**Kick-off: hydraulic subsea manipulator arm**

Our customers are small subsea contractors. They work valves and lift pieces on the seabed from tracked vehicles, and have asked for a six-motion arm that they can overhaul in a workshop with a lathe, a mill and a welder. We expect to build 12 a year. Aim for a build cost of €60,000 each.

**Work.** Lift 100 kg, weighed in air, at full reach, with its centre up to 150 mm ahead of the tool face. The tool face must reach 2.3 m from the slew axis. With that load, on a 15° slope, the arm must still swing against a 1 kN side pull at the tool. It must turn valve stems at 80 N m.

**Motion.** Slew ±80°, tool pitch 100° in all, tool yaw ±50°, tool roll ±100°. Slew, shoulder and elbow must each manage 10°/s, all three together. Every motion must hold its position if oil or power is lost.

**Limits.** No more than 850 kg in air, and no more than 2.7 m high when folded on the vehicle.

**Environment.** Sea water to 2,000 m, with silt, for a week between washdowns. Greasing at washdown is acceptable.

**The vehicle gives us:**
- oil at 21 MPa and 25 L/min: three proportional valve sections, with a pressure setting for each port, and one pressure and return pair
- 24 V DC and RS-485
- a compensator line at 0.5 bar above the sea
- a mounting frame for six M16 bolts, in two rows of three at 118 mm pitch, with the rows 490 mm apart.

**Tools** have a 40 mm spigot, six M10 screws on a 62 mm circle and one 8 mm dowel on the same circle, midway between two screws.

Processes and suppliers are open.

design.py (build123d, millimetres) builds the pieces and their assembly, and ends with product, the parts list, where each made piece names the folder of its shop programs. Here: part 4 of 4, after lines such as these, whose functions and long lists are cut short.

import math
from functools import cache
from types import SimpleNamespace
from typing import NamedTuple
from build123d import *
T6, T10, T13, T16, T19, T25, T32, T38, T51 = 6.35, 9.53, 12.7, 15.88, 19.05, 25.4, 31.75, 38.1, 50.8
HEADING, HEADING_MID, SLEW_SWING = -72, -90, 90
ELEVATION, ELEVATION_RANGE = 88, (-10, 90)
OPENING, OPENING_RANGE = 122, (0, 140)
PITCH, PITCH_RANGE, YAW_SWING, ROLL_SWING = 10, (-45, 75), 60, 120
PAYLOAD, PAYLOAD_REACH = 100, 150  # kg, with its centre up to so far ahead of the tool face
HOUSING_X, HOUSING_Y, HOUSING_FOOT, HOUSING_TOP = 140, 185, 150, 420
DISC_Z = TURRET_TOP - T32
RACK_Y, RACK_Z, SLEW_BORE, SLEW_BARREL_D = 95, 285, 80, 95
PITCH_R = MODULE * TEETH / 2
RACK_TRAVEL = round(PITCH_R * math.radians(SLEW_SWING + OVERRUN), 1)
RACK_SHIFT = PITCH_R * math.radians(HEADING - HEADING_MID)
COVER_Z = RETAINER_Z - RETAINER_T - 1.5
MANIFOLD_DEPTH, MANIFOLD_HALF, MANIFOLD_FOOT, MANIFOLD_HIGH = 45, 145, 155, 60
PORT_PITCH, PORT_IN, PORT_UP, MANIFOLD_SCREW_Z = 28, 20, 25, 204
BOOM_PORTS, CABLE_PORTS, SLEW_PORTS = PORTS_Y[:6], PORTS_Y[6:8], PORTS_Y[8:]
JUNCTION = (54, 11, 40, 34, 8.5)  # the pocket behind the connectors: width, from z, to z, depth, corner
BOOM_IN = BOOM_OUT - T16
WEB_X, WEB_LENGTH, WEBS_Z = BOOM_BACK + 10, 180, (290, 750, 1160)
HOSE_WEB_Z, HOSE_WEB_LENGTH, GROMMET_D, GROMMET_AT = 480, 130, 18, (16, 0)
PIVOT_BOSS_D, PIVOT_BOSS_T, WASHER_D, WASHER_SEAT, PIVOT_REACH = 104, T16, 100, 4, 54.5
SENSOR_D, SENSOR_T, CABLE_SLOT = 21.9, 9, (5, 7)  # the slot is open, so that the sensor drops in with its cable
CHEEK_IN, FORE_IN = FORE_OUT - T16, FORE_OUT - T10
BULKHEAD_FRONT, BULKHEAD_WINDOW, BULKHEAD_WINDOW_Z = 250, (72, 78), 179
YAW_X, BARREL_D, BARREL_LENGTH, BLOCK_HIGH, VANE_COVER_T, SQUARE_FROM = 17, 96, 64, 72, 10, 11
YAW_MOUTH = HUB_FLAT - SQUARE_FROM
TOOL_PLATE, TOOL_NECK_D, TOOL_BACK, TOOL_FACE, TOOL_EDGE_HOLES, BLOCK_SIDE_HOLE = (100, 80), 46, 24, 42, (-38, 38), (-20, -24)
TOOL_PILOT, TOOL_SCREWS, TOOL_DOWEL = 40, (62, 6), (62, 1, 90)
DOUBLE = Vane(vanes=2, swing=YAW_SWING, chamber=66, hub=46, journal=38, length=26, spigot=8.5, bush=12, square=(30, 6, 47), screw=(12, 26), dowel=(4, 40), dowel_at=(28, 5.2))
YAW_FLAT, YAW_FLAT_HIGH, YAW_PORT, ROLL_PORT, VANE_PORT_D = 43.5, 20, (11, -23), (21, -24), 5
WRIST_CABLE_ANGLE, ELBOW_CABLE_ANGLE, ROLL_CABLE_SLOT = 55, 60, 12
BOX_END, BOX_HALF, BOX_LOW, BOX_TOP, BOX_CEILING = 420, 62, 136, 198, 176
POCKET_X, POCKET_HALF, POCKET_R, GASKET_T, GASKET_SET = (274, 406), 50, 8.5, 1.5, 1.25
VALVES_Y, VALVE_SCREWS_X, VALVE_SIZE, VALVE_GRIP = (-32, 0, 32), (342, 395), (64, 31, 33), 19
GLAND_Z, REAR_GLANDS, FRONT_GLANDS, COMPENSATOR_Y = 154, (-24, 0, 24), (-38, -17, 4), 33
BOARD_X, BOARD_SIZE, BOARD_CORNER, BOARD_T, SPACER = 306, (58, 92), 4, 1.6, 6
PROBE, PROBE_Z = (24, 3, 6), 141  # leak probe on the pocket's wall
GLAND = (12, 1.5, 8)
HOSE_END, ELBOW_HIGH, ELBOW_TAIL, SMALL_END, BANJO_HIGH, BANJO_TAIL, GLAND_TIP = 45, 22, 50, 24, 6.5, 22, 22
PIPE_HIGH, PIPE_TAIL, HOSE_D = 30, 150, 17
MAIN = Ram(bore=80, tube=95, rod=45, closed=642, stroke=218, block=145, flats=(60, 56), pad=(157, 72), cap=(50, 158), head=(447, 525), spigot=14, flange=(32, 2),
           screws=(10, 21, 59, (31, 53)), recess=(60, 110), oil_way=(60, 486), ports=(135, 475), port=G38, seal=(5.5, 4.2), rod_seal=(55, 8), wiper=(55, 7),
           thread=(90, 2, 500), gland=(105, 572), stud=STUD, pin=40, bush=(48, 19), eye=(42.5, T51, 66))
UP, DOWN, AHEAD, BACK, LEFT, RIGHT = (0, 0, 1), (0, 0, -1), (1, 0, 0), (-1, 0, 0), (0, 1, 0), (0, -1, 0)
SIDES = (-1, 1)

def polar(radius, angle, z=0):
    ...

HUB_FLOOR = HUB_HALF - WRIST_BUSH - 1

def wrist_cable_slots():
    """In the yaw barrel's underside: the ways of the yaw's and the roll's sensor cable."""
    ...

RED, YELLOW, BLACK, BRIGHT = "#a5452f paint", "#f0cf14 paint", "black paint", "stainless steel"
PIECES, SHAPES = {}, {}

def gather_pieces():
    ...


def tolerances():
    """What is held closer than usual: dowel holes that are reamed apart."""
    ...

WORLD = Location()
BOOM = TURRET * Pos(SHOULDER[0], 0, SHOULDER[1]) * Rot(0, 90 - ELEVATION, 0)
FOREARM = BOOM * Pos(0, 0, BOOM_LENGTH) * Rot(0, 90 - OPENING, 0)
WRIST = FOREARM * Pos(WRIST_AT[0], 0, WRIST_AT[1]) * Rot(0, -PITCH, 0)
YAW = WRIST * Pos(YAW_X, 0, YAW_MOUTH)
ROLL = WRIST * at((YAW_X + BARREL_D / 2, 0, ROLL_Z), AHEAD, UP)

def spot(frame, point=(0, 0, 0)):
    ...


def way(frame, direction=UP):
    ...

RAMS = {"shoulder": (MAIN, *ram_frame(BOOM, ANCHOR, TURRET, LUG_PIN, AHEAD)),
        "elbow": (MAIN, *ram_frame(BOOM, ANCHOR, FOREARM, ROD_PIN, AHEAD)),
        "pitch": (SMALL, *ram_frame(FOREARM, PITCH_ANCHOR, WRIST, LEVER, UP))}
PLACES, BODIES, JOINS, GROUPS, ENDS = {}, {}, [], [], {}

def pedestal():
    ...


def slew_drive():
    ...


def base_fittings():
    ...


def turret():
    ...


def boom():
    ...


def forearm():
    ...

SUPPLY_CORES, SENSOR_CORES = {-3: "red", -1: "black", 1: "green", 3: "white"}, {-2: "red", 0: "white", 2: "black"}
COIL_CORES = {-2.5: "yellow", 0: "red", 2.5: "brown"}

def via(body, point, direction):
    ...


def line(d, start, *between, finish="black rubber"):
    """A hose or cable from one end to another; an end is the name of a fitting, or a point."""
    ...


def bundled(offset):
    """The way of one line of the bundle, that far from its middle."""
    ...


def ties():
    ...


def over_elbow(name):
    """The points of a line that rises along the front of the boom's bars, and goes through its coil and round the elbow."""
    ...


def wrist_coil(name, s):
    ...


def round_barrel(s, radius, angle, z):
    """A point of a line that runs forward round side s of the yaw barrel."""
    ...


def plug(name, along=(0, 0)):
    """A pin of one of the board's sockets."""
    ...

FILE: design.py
def lines():
    out = []
    for k, angle in enumerate((240, 300, 180, 0, 120, 60)):
        out.append(line(HOSE_D, f"web outside {k}", *bundled(polar(HOSE_D + 0.5, angle)), f"base {(2, 0, 4, 1, 5, 3)[k]}"))
    for k, s in enumerate(SIDES):
        out += [line(13, f"web inside {k}", f"shoulder inlet {k}"),
                line(13, f"web inside {2 + k}", via("boom", (-116, s * 42, 535), UP), via("boom", (-135, s * 42, 660), UP), f"elbow inlet {k}"),
                line(10, f"web inside {4 + k}", via("boom", (-124, s * 62, 556), UP), via("boom", (-150, s * 62, 750), UP), *over_elbow("pressure" if s > 0 else "tank"),
                     via("forearm", (185, s * 26, 206), AHEAD), via("forearm", (255, s * 26, 206), AHEAD), f"box inlet {s}")]
    out += [line(12, joint + " valve", joint + " head", finish=BRIGHT) for joint in ("shoulder", "elbow")]
    out += [line(15, "front rack right", via("base", (400, 105, 105), (-1, 0.2, -0.5)), via("base", (200, 104, 62), BACK), via("base", (20, 98, 74), (-1, 0, 0.2)), "slew A"),
            line(15, "rear rack right", via("base", (410, 245, 90), (-1, -0.3, -0.45)), via("base", (200, 150, 55), (-1, -0.2, 0)), via("base", (20, 126, 84), (-1, 0, 0.25)), "slew B"),
            line(15, "rear rack left", via("base", (-420, 240, 95), (1, -0.5, -0.3)), via("base", (-320, 130, 105), (0.8, -0.7, 0.3)), "slew A back"),
            line(15, "front rack left", via("base", (-410, 110, 145), (1, 0.4, -0.15)), "slew B back")]
    fore = lambda point, direction: via("forearm", point, direction)
    out += [line(7, "box 0", fore((472, -50, 212), UP), fore((444, -50, 240), BACK), fore((385, -42, 216), (-1, 0.2, -0.2)), "pitch cap"),
            line(7, "box 1", fore((490, -26, 160), (1, 0.1, -0.9)), fore((535, -12, 140), (1, 0.4, 0)), "pitch head")]
    yaw_z, sensor_z = YAW_MOUTH + YAW_PORT[1], YAW_MOUTH + DOUBLE.sensor - SENSOR_T / 2
    starts = {"yaw -1": [fore((490, -36, 184), (1, -1, 0))], "yaw 1": [fore((488, 45, 184), (1, 0.6, 0))],
              "roll -1": [fore((484, 2, 172), (0.6, -1, -0.3)), fore((524, -54, 170), (0.8, -0.5, 0.2))], "roll 1": [fore((515, 60, 178), (1, 0.1, 0))]}
    for k, s in enumerate(SIDES):
        out += [line(7, f"box {2 + k}", *starts[f"yaw {s}"], *wrist_coil("yaw", s), via("wrist", (-46, s * 56, -44), (1, 0, -0.7)), round_barrel(s, 57, 90, yaw_z),
                     via("yaw", (YAW_X + 26, s * 57, yaw_z), AHEAD), f"yaw {s}"),
                line(7, f"box {4 + k}", *starts[f"roll {s}"], *wrist_coil("roll", s), via("wrist", (-54, s * 58, -62), (1, 0, -0.7)), round_barrel(s, 56, 91, yaw_z - 9), f"roll {s}")]
    grommet_z = HOSE_WEB_Z + GROMMET_AT[0]
    main = line(8, "supply gland", *[[b, p, [-v for v in d]] for b, p, d in over_elbow("supply")[::-1]], via("boom", (-165, 0, 560), DOWN),
                via("boom", (WEB_X + T25 + 6, 0, grommet_z), BACK), via("boom", (WEB_X - HOSE_END, 0, grommet_z), BACK), *bundled((0, 0)), "base cable")
    out += [main, line(4, "shoulder sensor", via("boom", (-52, BOOM_IN - PIVOT_BOSS_T - SENSOR_T / 2, 0), BACK), via("boom", (-100, 70, 90), (-0.5, 0, 1)),
                       via("boom", (-190, 76, 300), UP), via("boom", (-170, 76, 750), UP), *over_elbow("shoulder"), "shoulder gland"),
            line(4, "elbow sensor", via("forearm", (polar(56, ELBOW_CABLE_ANGLE)[0], SENSOR_T / 2 + PIVOT_BOSS_T - CHEEK_IN, polar(56, ELBOW_CABLE_ANGLE)[1]),
                                       (polar(1, ELBOW_CABLE_ANGLE)[0], 0, polar(1, ELBOW_CABLE_ANGLE)[1])), "elbow gland"),
            line(4, via("base", (0, 0, COVER_Z - SENSOR_T), DOWN), via("base", (0, 0, 84), DOWN), via("base", (-80, 35, 55), BACK), "slew sensor"),
            line(4, "pitch gland", fore((500, 2, 148), (1, 0.3, -0.2)), fore((536, 52, 162), (0.5, 0.6, 0.5)), *wrist_coil("pitch", 1),
                 via("wrist", (-56, HUB_FLOOR - SENSOR_T / 2, 0), AHEAD), "pitch sensor")]
    starts = {"yaw": [fore((500, -10, 136), (1, 0.6, 0)), fore((530, 52, 150), (0.4, 0.6, 0.6))], "roll": [fore((510, -58, 156), (1, -0.2, 0.2))]}
    for s, name, (start, end) in zip((1, -1), starts, wrist_cable_slots()):
        into = (Vector(start) - Vector(end)).normalized()
        along = lambda point, by, up=0, direction=tuple(into): via("yaw", (YAW_X + point[0] + by * into.X, point[1] + by * into.Y, sensor_z + up), direction)
        down_the_block = [along(start, -12), along(start, 0, -12, DOWN)] if name == "roll" else []
        out.append(line(4, name + " gland", *starts[name], *wrist_coil("sensor", s), via("wrist", (-50, s * 52, -53), (1, 0, -0.7)), round_barrel(s, 50.5, 85, yaw_z - 4),
                        along(end, -14, 14, DOWN), along(end, 0), *down_the_block, name + " sensor"))
    # Leads inside the base manifold
    for y, core, spread in zip(CABLE_PORTS, (1.4, 1), (0.65, 0.5)):  # the slew sensor's four cores are thinner, to fit its 4 mm cable
        for pin, colour in SUPPLY_CORES.items():
            out.append(line(core, *[via("base", (-HOUSING_X - PORT_IN, y + pin * spread, MANIFOLD_FOOT + z), UP) for z in (-GLAND_TIP, JUNCTION[1])],
                            via("base", (GLAND[2] - HOUSING_X - MANIFOLD_DEPTH, y + pin, MANIFOLD_FOOT + PORT_UP), BACK), finish=colour + " plastic"))
    # Leads inside the valve box
    for name, y, cores in zip(("elbow", "supply", "shoulder"), REAR_GLANDS, (SENSOR_CORES, SUPPLY_CORES, SENSOR_CORES)):
        for pin, colour in cores.items():
            out.append(line(1.4, via("forearm", (BULKHEAD_FRONT - GLAND_TIP, y - pin * 0.65, GLAND_Z), AHEAD), via("forearm", (POCKET_X[0] - 4, y - pin * 0.65, GLAND_Z), AHEAD),
                            plug(name, (0, pin)), finish=colour + " plastic"))
    for name, y in zip(("roll", "yaw", "pitch"), FRONT_GLANDS):
        out.append(line(2, via("forearm", (BOX_END + GLAND_TIP, y, GLAND_Z), BACK), via("forearm", (BOX_END - GLAND[2], y, GLAND_Z), BACK), via("forearm", (403, y, 146), DOWN),
                        via("forearm", (394, y, 140), BACK), via("forearm", (335, -38, 141), BACK), plug(name), finish="blue plastic"))
    for name, y in zip(("pitch valve", "yaw valve", "roll valve"), VALVES_Y):
        for pin, colour in COIL_CORES.items():
            out.append(line(1.4, via("forearm", (355, y - pin, BOX_CEILING - VALVE_SIZE[2]), DOWN), via("forearm", (339, y * 0.9 - pin, 138), BACK),
                            plug(name, (0, pin)), finish=colour + " plastic"))
    for pin, colour in ((-1, "white"), (1, "black")):
        out.append(line(1, via("forearm", (BOARD_X + pin, POCKET_HALF - PROBE[1], PROBE_Z), RIGHT), plug("leak", (pin, 0)), finish=colour + " plastic"))
    return out


def copies(name):
    return [place * SHAPES[name] for place in PLACES[name]]


def hinge(name, on, moves, frame, point=(0, 0, 0), axis=RIGHT, **more):
    return {"name": name, "type": "hinge", "on": on, "moves": moves, "at": spot(frame, point), "axis": way(frame, axis), **more}


if __name__ == "__main__":
    gather_pieces()
    order = pedestal() + base_fittings() + slew_drive() + turret() + boom() + forearm()
    assembly = Compound(children=[
        *copies("Leg"),  # Leg
        *copies("Foot"),  # Foot
        *copies("Gusset"),  # Gusset
        *copies("Drum floor"),  # Drum floor
        *copies("Drum shell"),  # Drum shell
        *copies("Drum lid"),  # Drum lid
        *copies("Bearing housing"),  # Bearing housing
        *copies("Bottom cover"),  # Bottom cover
        *copies("Turret disc"),  # Turret disc
        *copies("Turret skirt"),  # Turret skirt
        *copies("Ear"),  # Ear
        *copies("Ear foot"),  # Ear foot
        *copies("Lug"),  # Lug
        *copies("Boom plate"),  # Boom plate
        *copies("Boom web"),  # Boom web
        *copies("Hose web"),  # Hose web
        *copies("Line bar"),  # Line bar
        *copies("Pivot boss"),  # Pivot boss
        *copies("Anchor boss"),  # Anchor boss
        *copies("Rod boss"),  # Rod boss
        *copies("Right cheek"),  # Right cheek
        *copies("Left cheek"),  # Left cheek
        *copies("Bulkhead"),  # Bulkhead
        *copies("Forearm side"),  # Forearm side
        *copies("Forearm top"),  # Forearm top
        *copies("Housing end"),  # Housing end
        *copies("Housing side"),  # Housing side
        *copies("Housing floor"),  # Housing floor
        *copies("Housing roof"),  # Housing roof
        *copies("Slew barrel"),  # Slew barrel
        *copies("Slew cap"),  # Slew cap
        *copies("Cylinder cap"),  # Cylinder cap
        *copies("Cylinder barrel"),  # Cylinder barrel
        *copies("Cylinder flange"),  # Cylinder flange
        *copies("Cylinder head"),  # Cylinder head
        *copies("Rod eye"),  # Rod eye
        *copies("Anchor fork"),  # Anchor fork
        *copies("Anchor tongue"),  # Anchor tongue
        *copies("Pitch cap"),  # Pitch cap
        *copies("Pitch barrel"),  # Pitch barrel
        *copies("Pitch flange"),  # Pitch flange
        *copies("Pitch head"),  # Pitch head
        *copies("Pitch eye"),  # Pitch eye
        *copies("Pitch tongue"),  # Pitch tongue
        *copies("Pitch clevis"),  # Pitch clevis
        *copies("Rack"),  # Rack
        *copies("Column"),  # Column
        *copies("Cylinder rod"),  # Cylinder rod
        *copies("Pitch rod"),  # Pitch rod
        *copies("Anchor pin"),  # Anchor pin
        *copies("Lug pin"),  # Lug pin
        *copies("Rod pin"),  # Rod pin
        *copies("Vane rotor"),  # Vane rotor
        *copies("Yaw vane rotor"),  # Yaw vane rotor
        *copies("Pivot pin"),  # Pivot pin
        *copies("Sensor cap"),  # Sensor cap
        *copies("Lug cap"),  # Lug cap
        *copies("Retainer"),  # Retainer
        *copies("End shim"),  # End shim
        *copies("Thrust plate"),  # Thrust plate
        *copies("Pin cap"),  # Pin cap
        *copies("Lever pin"),  # Lever pin
        *copies("Lever nut"),  # Lever nut
        *copies("Wrist pin"),  # Wrist pin
        *copies("Wrist hub"),  # Wrist hub
        *copies("Yaw barrel"),  # Yaw barrel
        *copies("Yaw cover"),  # Yaw cover
        *copies("Roll block"),  # Roll block
        *copies("Roll cover"),  # Roll cover
        *copies("Magnet holder"),  # Magnet holder
        *copies("Tool plate"),  # Tool plate
        *copies("Slew piston"),  # Slew piston
        *copies("Rack bush"),  # Rack bush
        *copies("Column bush"),  # Column bush
        *copies("Thrust ring"),  # Thrust ring
        *copies("Foot bush"),  # Foot bush
        *copies("Pivot bush"),  # Pivot bush
        *copies("Shoulder washer"),  # Shoulder washer
        *copies("Elbow washer"),  # Elbow washer
        *copies("Cylinder piston"),  # Cylinder piston
        *copies("Eye bush"),  # Eye bush
        *copies("Pitch gland"),  # Pitch gland
        *copies("Pitch piston"),  # Pitch piston
        *copies("Vane barrier"),  # Vane barrier
        *copies("Yaw vane barrier"),  # Yaw vane barrier
        *copies("Tail bush"),  # Tail bush
        *copies("Yaw tail bush"),  # Yaw tail bush
        *copies("Cylinder gland"),  # Cylinder gland
        *copies("Pitch bush"),  # Pitch bush
        *copies("Wrist bush"),  # Wrist bush
        *copies("Base manifold"),  # Base manifold
        *copies("Valve box"),  # Valve box
        *copies("Box lid"),  # Box lid
        *copies("Box gasket"),  # Box gasket
        *copies("Wrist board"),  # Wrist board
        *copies("Leg screw"),  # Leg screw
        *copies("Bearing screw"),  # Bearing screw
        *copies("Retainer screw"),  # Retainer screw
        *copies("Cover screw"),  # Cover screw
        *copies("Manifold screw"),  # Manifold screw
        *copies("Anode screw"),  # Anode screw
        *copies("Column screw"),  # Column screw
        *copies("Skirt screw"),  # Skirt screw
        *copies("Ear screw"),  # Ear screw
        *copies("Pivot screw"),  # Pivot screw
        *copies("Sensor screw"),  # Sensor screw
        *copies("Holding screw"),  # Holding screw
        *copies("Cheek screw"),  # Cheek screw
        *copies("Bulkhead screw"),  # Bulkhead screw
        *copies("Valve screw"),  # Valve screw
        *copies("Board screw"),  # Board screw
        *copies("Wrist screw"),  # Wrist screw
        *copies("Block screw"),  # Block screw
        *copies("Hub screw"),  # Hub screw
        *copies("Yaw vane screw"),  # Yaw vane screw
        *copies("Flange screw"),  # Flange screw
        *copies("Pitch flange screw"),  # Pitch flange screw
        *copies("Slew valve screw"),  # Slew valve screw
        *copies("Short anode screw"),  # Short anode screw
        *copies("Cap screw"),  # Cap screw
        *copies("Lid screw"),  # Lid screw
        *copies("Vane screw"),  # Vane screw
        *copies("Tool screw"),  # Tool screw
        *copies("Barrel ring"),  # Barrel ring
        *copies("Bearing ring"),  # Bearing ring
        *copies("Gland ring"),  # Gland ring
        *copies("Pitch gland ring"),  # Pitch gland ring
        *copies("Cover ring"),  # Cover ring
        *copies("Yaw cover ring"),  # Yaw cover ring
        *copies("Top seal"),  # Top seal
        *copies("Foot seal"),  # Foot seal
        *copies("Cylinder piston seal"),  # Cylinder piston seal
        *copies("Cylinder rod seal"),  # Cylinder rod seal
        *copies("Cylinder wiper"),  # Cylinder wiper
        *copies("Pitch piston seal"),  # Pitch piston seal
        *copies("Pitch rod seal"),  # Pitch rod seal
        *copies("Pitch wiper"),  # Pitch wiper
        *copies("Vane seal"),  # Vane seal
        *copies("Barrier seal"),  # Barrier seal
        *copies("Face seal"),  # Face seal
        *copies("Journal seal"),  # Journal seal
        *copies("Yaw vane seal"),  # Yaw vane seal
        *copies("Yaw barrier seal"),  # Yaw barrier seal
        *copies("Yaw face seal"),  # Yaw face seal
        *copies("Yaw journal seal"),  # Yaw journal seal
        *copies("Tie rod"),  # Tie rod
        *copies("Guide screw"),  # Guide screw
        *copies("Grease nipple"),  # Grease nipple
        *copies("Leg dowel"),  # Leg dowel
        *copies("Column dowel"),  # Column dowel
        *copies("Ear dowel"),  # Ear dowel
        *copies("Cheek dowel"),  # Cheek dowel
        *copies("Block dowel"),  # Block dowel
        *copies("Barrier dowel"),  # Barrier dowel
        *copies("Yaw barrier dowel"),  # Yaw barrier dowel
        *copies("Magnet"),  # Magnet
        *copies("Angle sensor"),  # Angle sensor
        *copies("Slew sensor"),  # Slew sensor
        *copies("Hose end"),  # Hose end
        *copies("Port nipple"),  # Port nipple
        *copies("Slew nipple"),  # Slew nipple
        *copies("Small hose end"),  # Small hose end
        *copies("Elbow fitting"),  # Elbow fitting
        *copies("Slew pipe"),  # Slew pipe
        *copies("Tee fitting"),  # Tee fitting
        *copies("Banjo"),  # Banjo
        *copies("Bleed plug"),  # Bleed plug
        *copies("Small plug"),  # Small plug
        *copies("Penetrator"),  # Penetrator
        *copies("Sensor gland"),  # Sensor gland
        *copies("Connector"),  # Connector
        *copies("Grommet"),  # Grommet
        *copies("Anode"),  # Anode
        *copies("Holding valve"),  # Holding valve
        *copies("Slew valve"),  # Slew valve
        *copies("Burst valve"),  # Burst valve
        *copies("Wrist valve"),  # Wrist valve
        *copies("Pitch valve"),  # Pitch valve
        *copies("Compensator"),  # Compensator
        *copies("Relief valve"),  # Relief valve
        *copies("Leak probe"),  # Leak probe
        *copies("Board spacer"),  # Board spacer
    ])

    joints = [
        hinge("slew", "base", "turret", WORLD, (0, 0, DISC_Z), UP, range=[HEADING_MID + s * SLEW_SWING - HEADING for s in SIDES]),
        hinge("shoulder", "turret", "boom", BOOM, range=[a - ELEVATION for a in ELEVATION_RANGE]),
        hinge("elbow", "boom", "forearm", FOREARM, range=[a - OPENING for a in OPENING_RANGE]),
        hinge("pitch", "forearm", "wrist", WRIST, range=[a - PITCH for a in PITCH_RANGE]),
        hinge("yaw", "wrist", "yaw", YAW, axis=UP, range=[-YAW_SWING, YAW_SWING]),
        hinge("roll", "yaw", "tool", ROLL, axis=UP, range=[-ROLL_SWING, ROLL_SWING]),
        *[{"name": body, "type": "slide", "on": "base", "moves": body, "at": [0, -s * RACK_Y, RACK_Z], "axis": [s, 0, 0],
           "range": [-RACK_TRAVEL - RACK_SHIFT, RACK_TRAVEL - RACK_SHIFT]} for body, s in (("front rack", 1), ("rear rack", -1))],
    ]
    loops = []
    for (joint, (c, frame, length)), link, driven in zip(RAMS.items(), ("boom", "boom", "forearm"), ("turret", "forearm", "wrist")):
        # An anchor has no range of its own: it swings the few degrees that its loop asks
        joints += [hinge(joint + " anchor", link, joint + " barrel", frame),
                   {"name": joint + " stroke", "type": "slide", "on": joint + " barrel", "moves": joint + " rod", "at": spot(frame, (0, 0, c.head[1])), "axis": way(frame),
                    "range": [c.closed - length, c.closed + c.stroke - length]}]
        loops.append({"between": [joint + " rod", driven], "at": spot(frame, (0, 0, length)), "axis": way(frame, RIGHT)})

    product = {
        "name": "Crane-style hydraulic subsea manipulator arm",
        "yearly": 12,
        "pieces": PIECES,
        "tolerances": tolerances(),
        "bodies": BODIES,
        "joins": JOINS,  # welds: MAG fillets and corner seams, chamfered and dressed flush under the legs; glue: epoxy potting
        "joints": joints,
        "loops": loops,
        "couples": [{"follows": body, "drive": "slew", "ratio": PITCH_R * math.pi / 180, "between": [f"Rack-{k}", "Column-1"]} for k, body in ((1, "front rack"), (2, "rear rack"))],
        # Rated at the worst lever, the way that bears the load, less friction; peak is where the reliefs give way there.
        # The shoulder gets 16 MPa (21), the elbow 18 on the cap side and 21 on the rod side, the slew 8 (10), the vanes 21 (24).
        # The pitch's reliefs leave it 5.5 and 8 MPa, 7 kN each way; its peak is the stall at the best lever, which the wrist is sized for.
        # A brake is the actuator's counterbalance or lock valve
        "drives": [
            {"joint": "slew", "by": ["Slew barrel-1", "Slew piston-1"], "rated": 5200, "peak": 6500, "speed": 10, "brake": True},
            {"joint": "shoulder", "by": ["Cylinder barrel-1", "Cylinder piston-1"], "rated": 6000, "peak": 7900, "speed": 10, "brake": True},
            {"joint": "elbow", "by": ["Cylinder barrel-2", "Cylinder piston-2"], "rated": 2400, "peak": 3100, "speed": 12, "brake": True},
            {"joint": "pitch", "by": ["Pitch barrel-1", "Pitch piston-1"], "rated": 350, "peak": 950, "speed": 20, "brake": True},
            {"joint": "yaw", "by": ["Yaw barrel-1", "Yaw vane rotor-1"], "rated": 250, "peak": 300, "speed": 30, "brake": True},
            {"joint": "roll", "by": ["Roll block-1", "Vane rotor-1"], "rated": 100, "peak": 130, "speed": 60, "brake": True},
        ],
        "tools": [{"on": "Tool plate-1", "at": spot(ROLL, (0, 0, TOOL_FACE)), "payload_kg": PAYLOAD}],
        # Oil: 21 MPa, 25 L/min from the carrier's valve box, at the nipples of the base manifold. Two lines go through the slew valve to diagonal caps, two to each
        #   holding valve, and pressure and tank to the valve box in the forearm, whose three valves feed the pitch cylinder and the yaw and roll vanes.
        #   The carrier's compensator holds the oil of the gear case 0.5 bar over the sea, through the nipple between the left barrels.
        # 24 V, 0.5 A from the carrier: Connector-1, supply cable (with the RS-485 pair), J1 and fuse F1 of the wrist board.
        #   Each servo valve has two opposed coils of 1000 ohms on J2 to J4, pulsed by Q1 to Q6.
        # 5 V, 0.1 A from U1 on that board: the shoulder, elbow, pitch, yaw and roll sensors on J5 to J9, the leak probe on J10.
        #   The slew sensor takes 24 V from the carrier and answers on the same RS-485 pair, through Connector-2.
        # The stop button at the master station cuts the 24 V and the oil: all spools centre, and the counterbalance and lock valves hold all six axes.
        "cables": lines() + ties(),
        "order": GROUPS + order,
        "show": [
            {"move": {"slew": 40, "shoulder": -25, "pitch": -20}, "seconds": 1.5},
            {"move": {"shoulder": -60, "elbow": -20, "pitch": 30, "yaw": 35}, "seconds": 1.5},
            {"move": {"roll": 120, "yaw": -35}, "seconds": 1},
            {"move": {"slew": -60, "shoulder": 0, "elbow": -122, "pitch": 0, "yaw": 0, "roll": 0}, "seconds": 2},
            {"move": {"slew": 0, "elbow": 0}, "seconds": 1.5},
        ],
        "carries": [{"on": ["Tool plate-1"], "newtons": PAYLOAD * 9.81}],
        "stands": False,
        "mounted": ["Foot-1", "Foot-2"],
        "spec": {
            "grams": 750000,
            "volts": 24,
            "mates": [["Tool plate-1", f"PCD {TOOL_SCREWS[0]}"]],
            # The electronics' pocket of the valve box is filled with oil and compensated to just over the sea's pressure
            "loads": [{"in": name, "bar": bar} for name, bar in (("Cylinder barrel-1", 210), ("Cylinder barrel-2", 210), ("Yaw barrel-1", 240),
                                                                 ("Slew barrel-1", 100), ("Pitch barrel-1", 210), ("Box lid-1", 1))]
                     + [{"on": "Tool plate-1", "newtons": PAYLOAD * 9.81, "way": DOWN, "at": spot(ROLL, (0, 0, TOOL_FACE + PAYLOAD_REACH))}],
            "flows": [{"of": "hydraulic oil", "bar": 210 if c is MAIN else 100, "in": spot(frame, (12 - c.flats[0], 0, c.ports[0])), "out": spot(frame, (0, 0, c.floor - 3))}
                      for c, frame, _ in RAMS.values()],
        },
    }
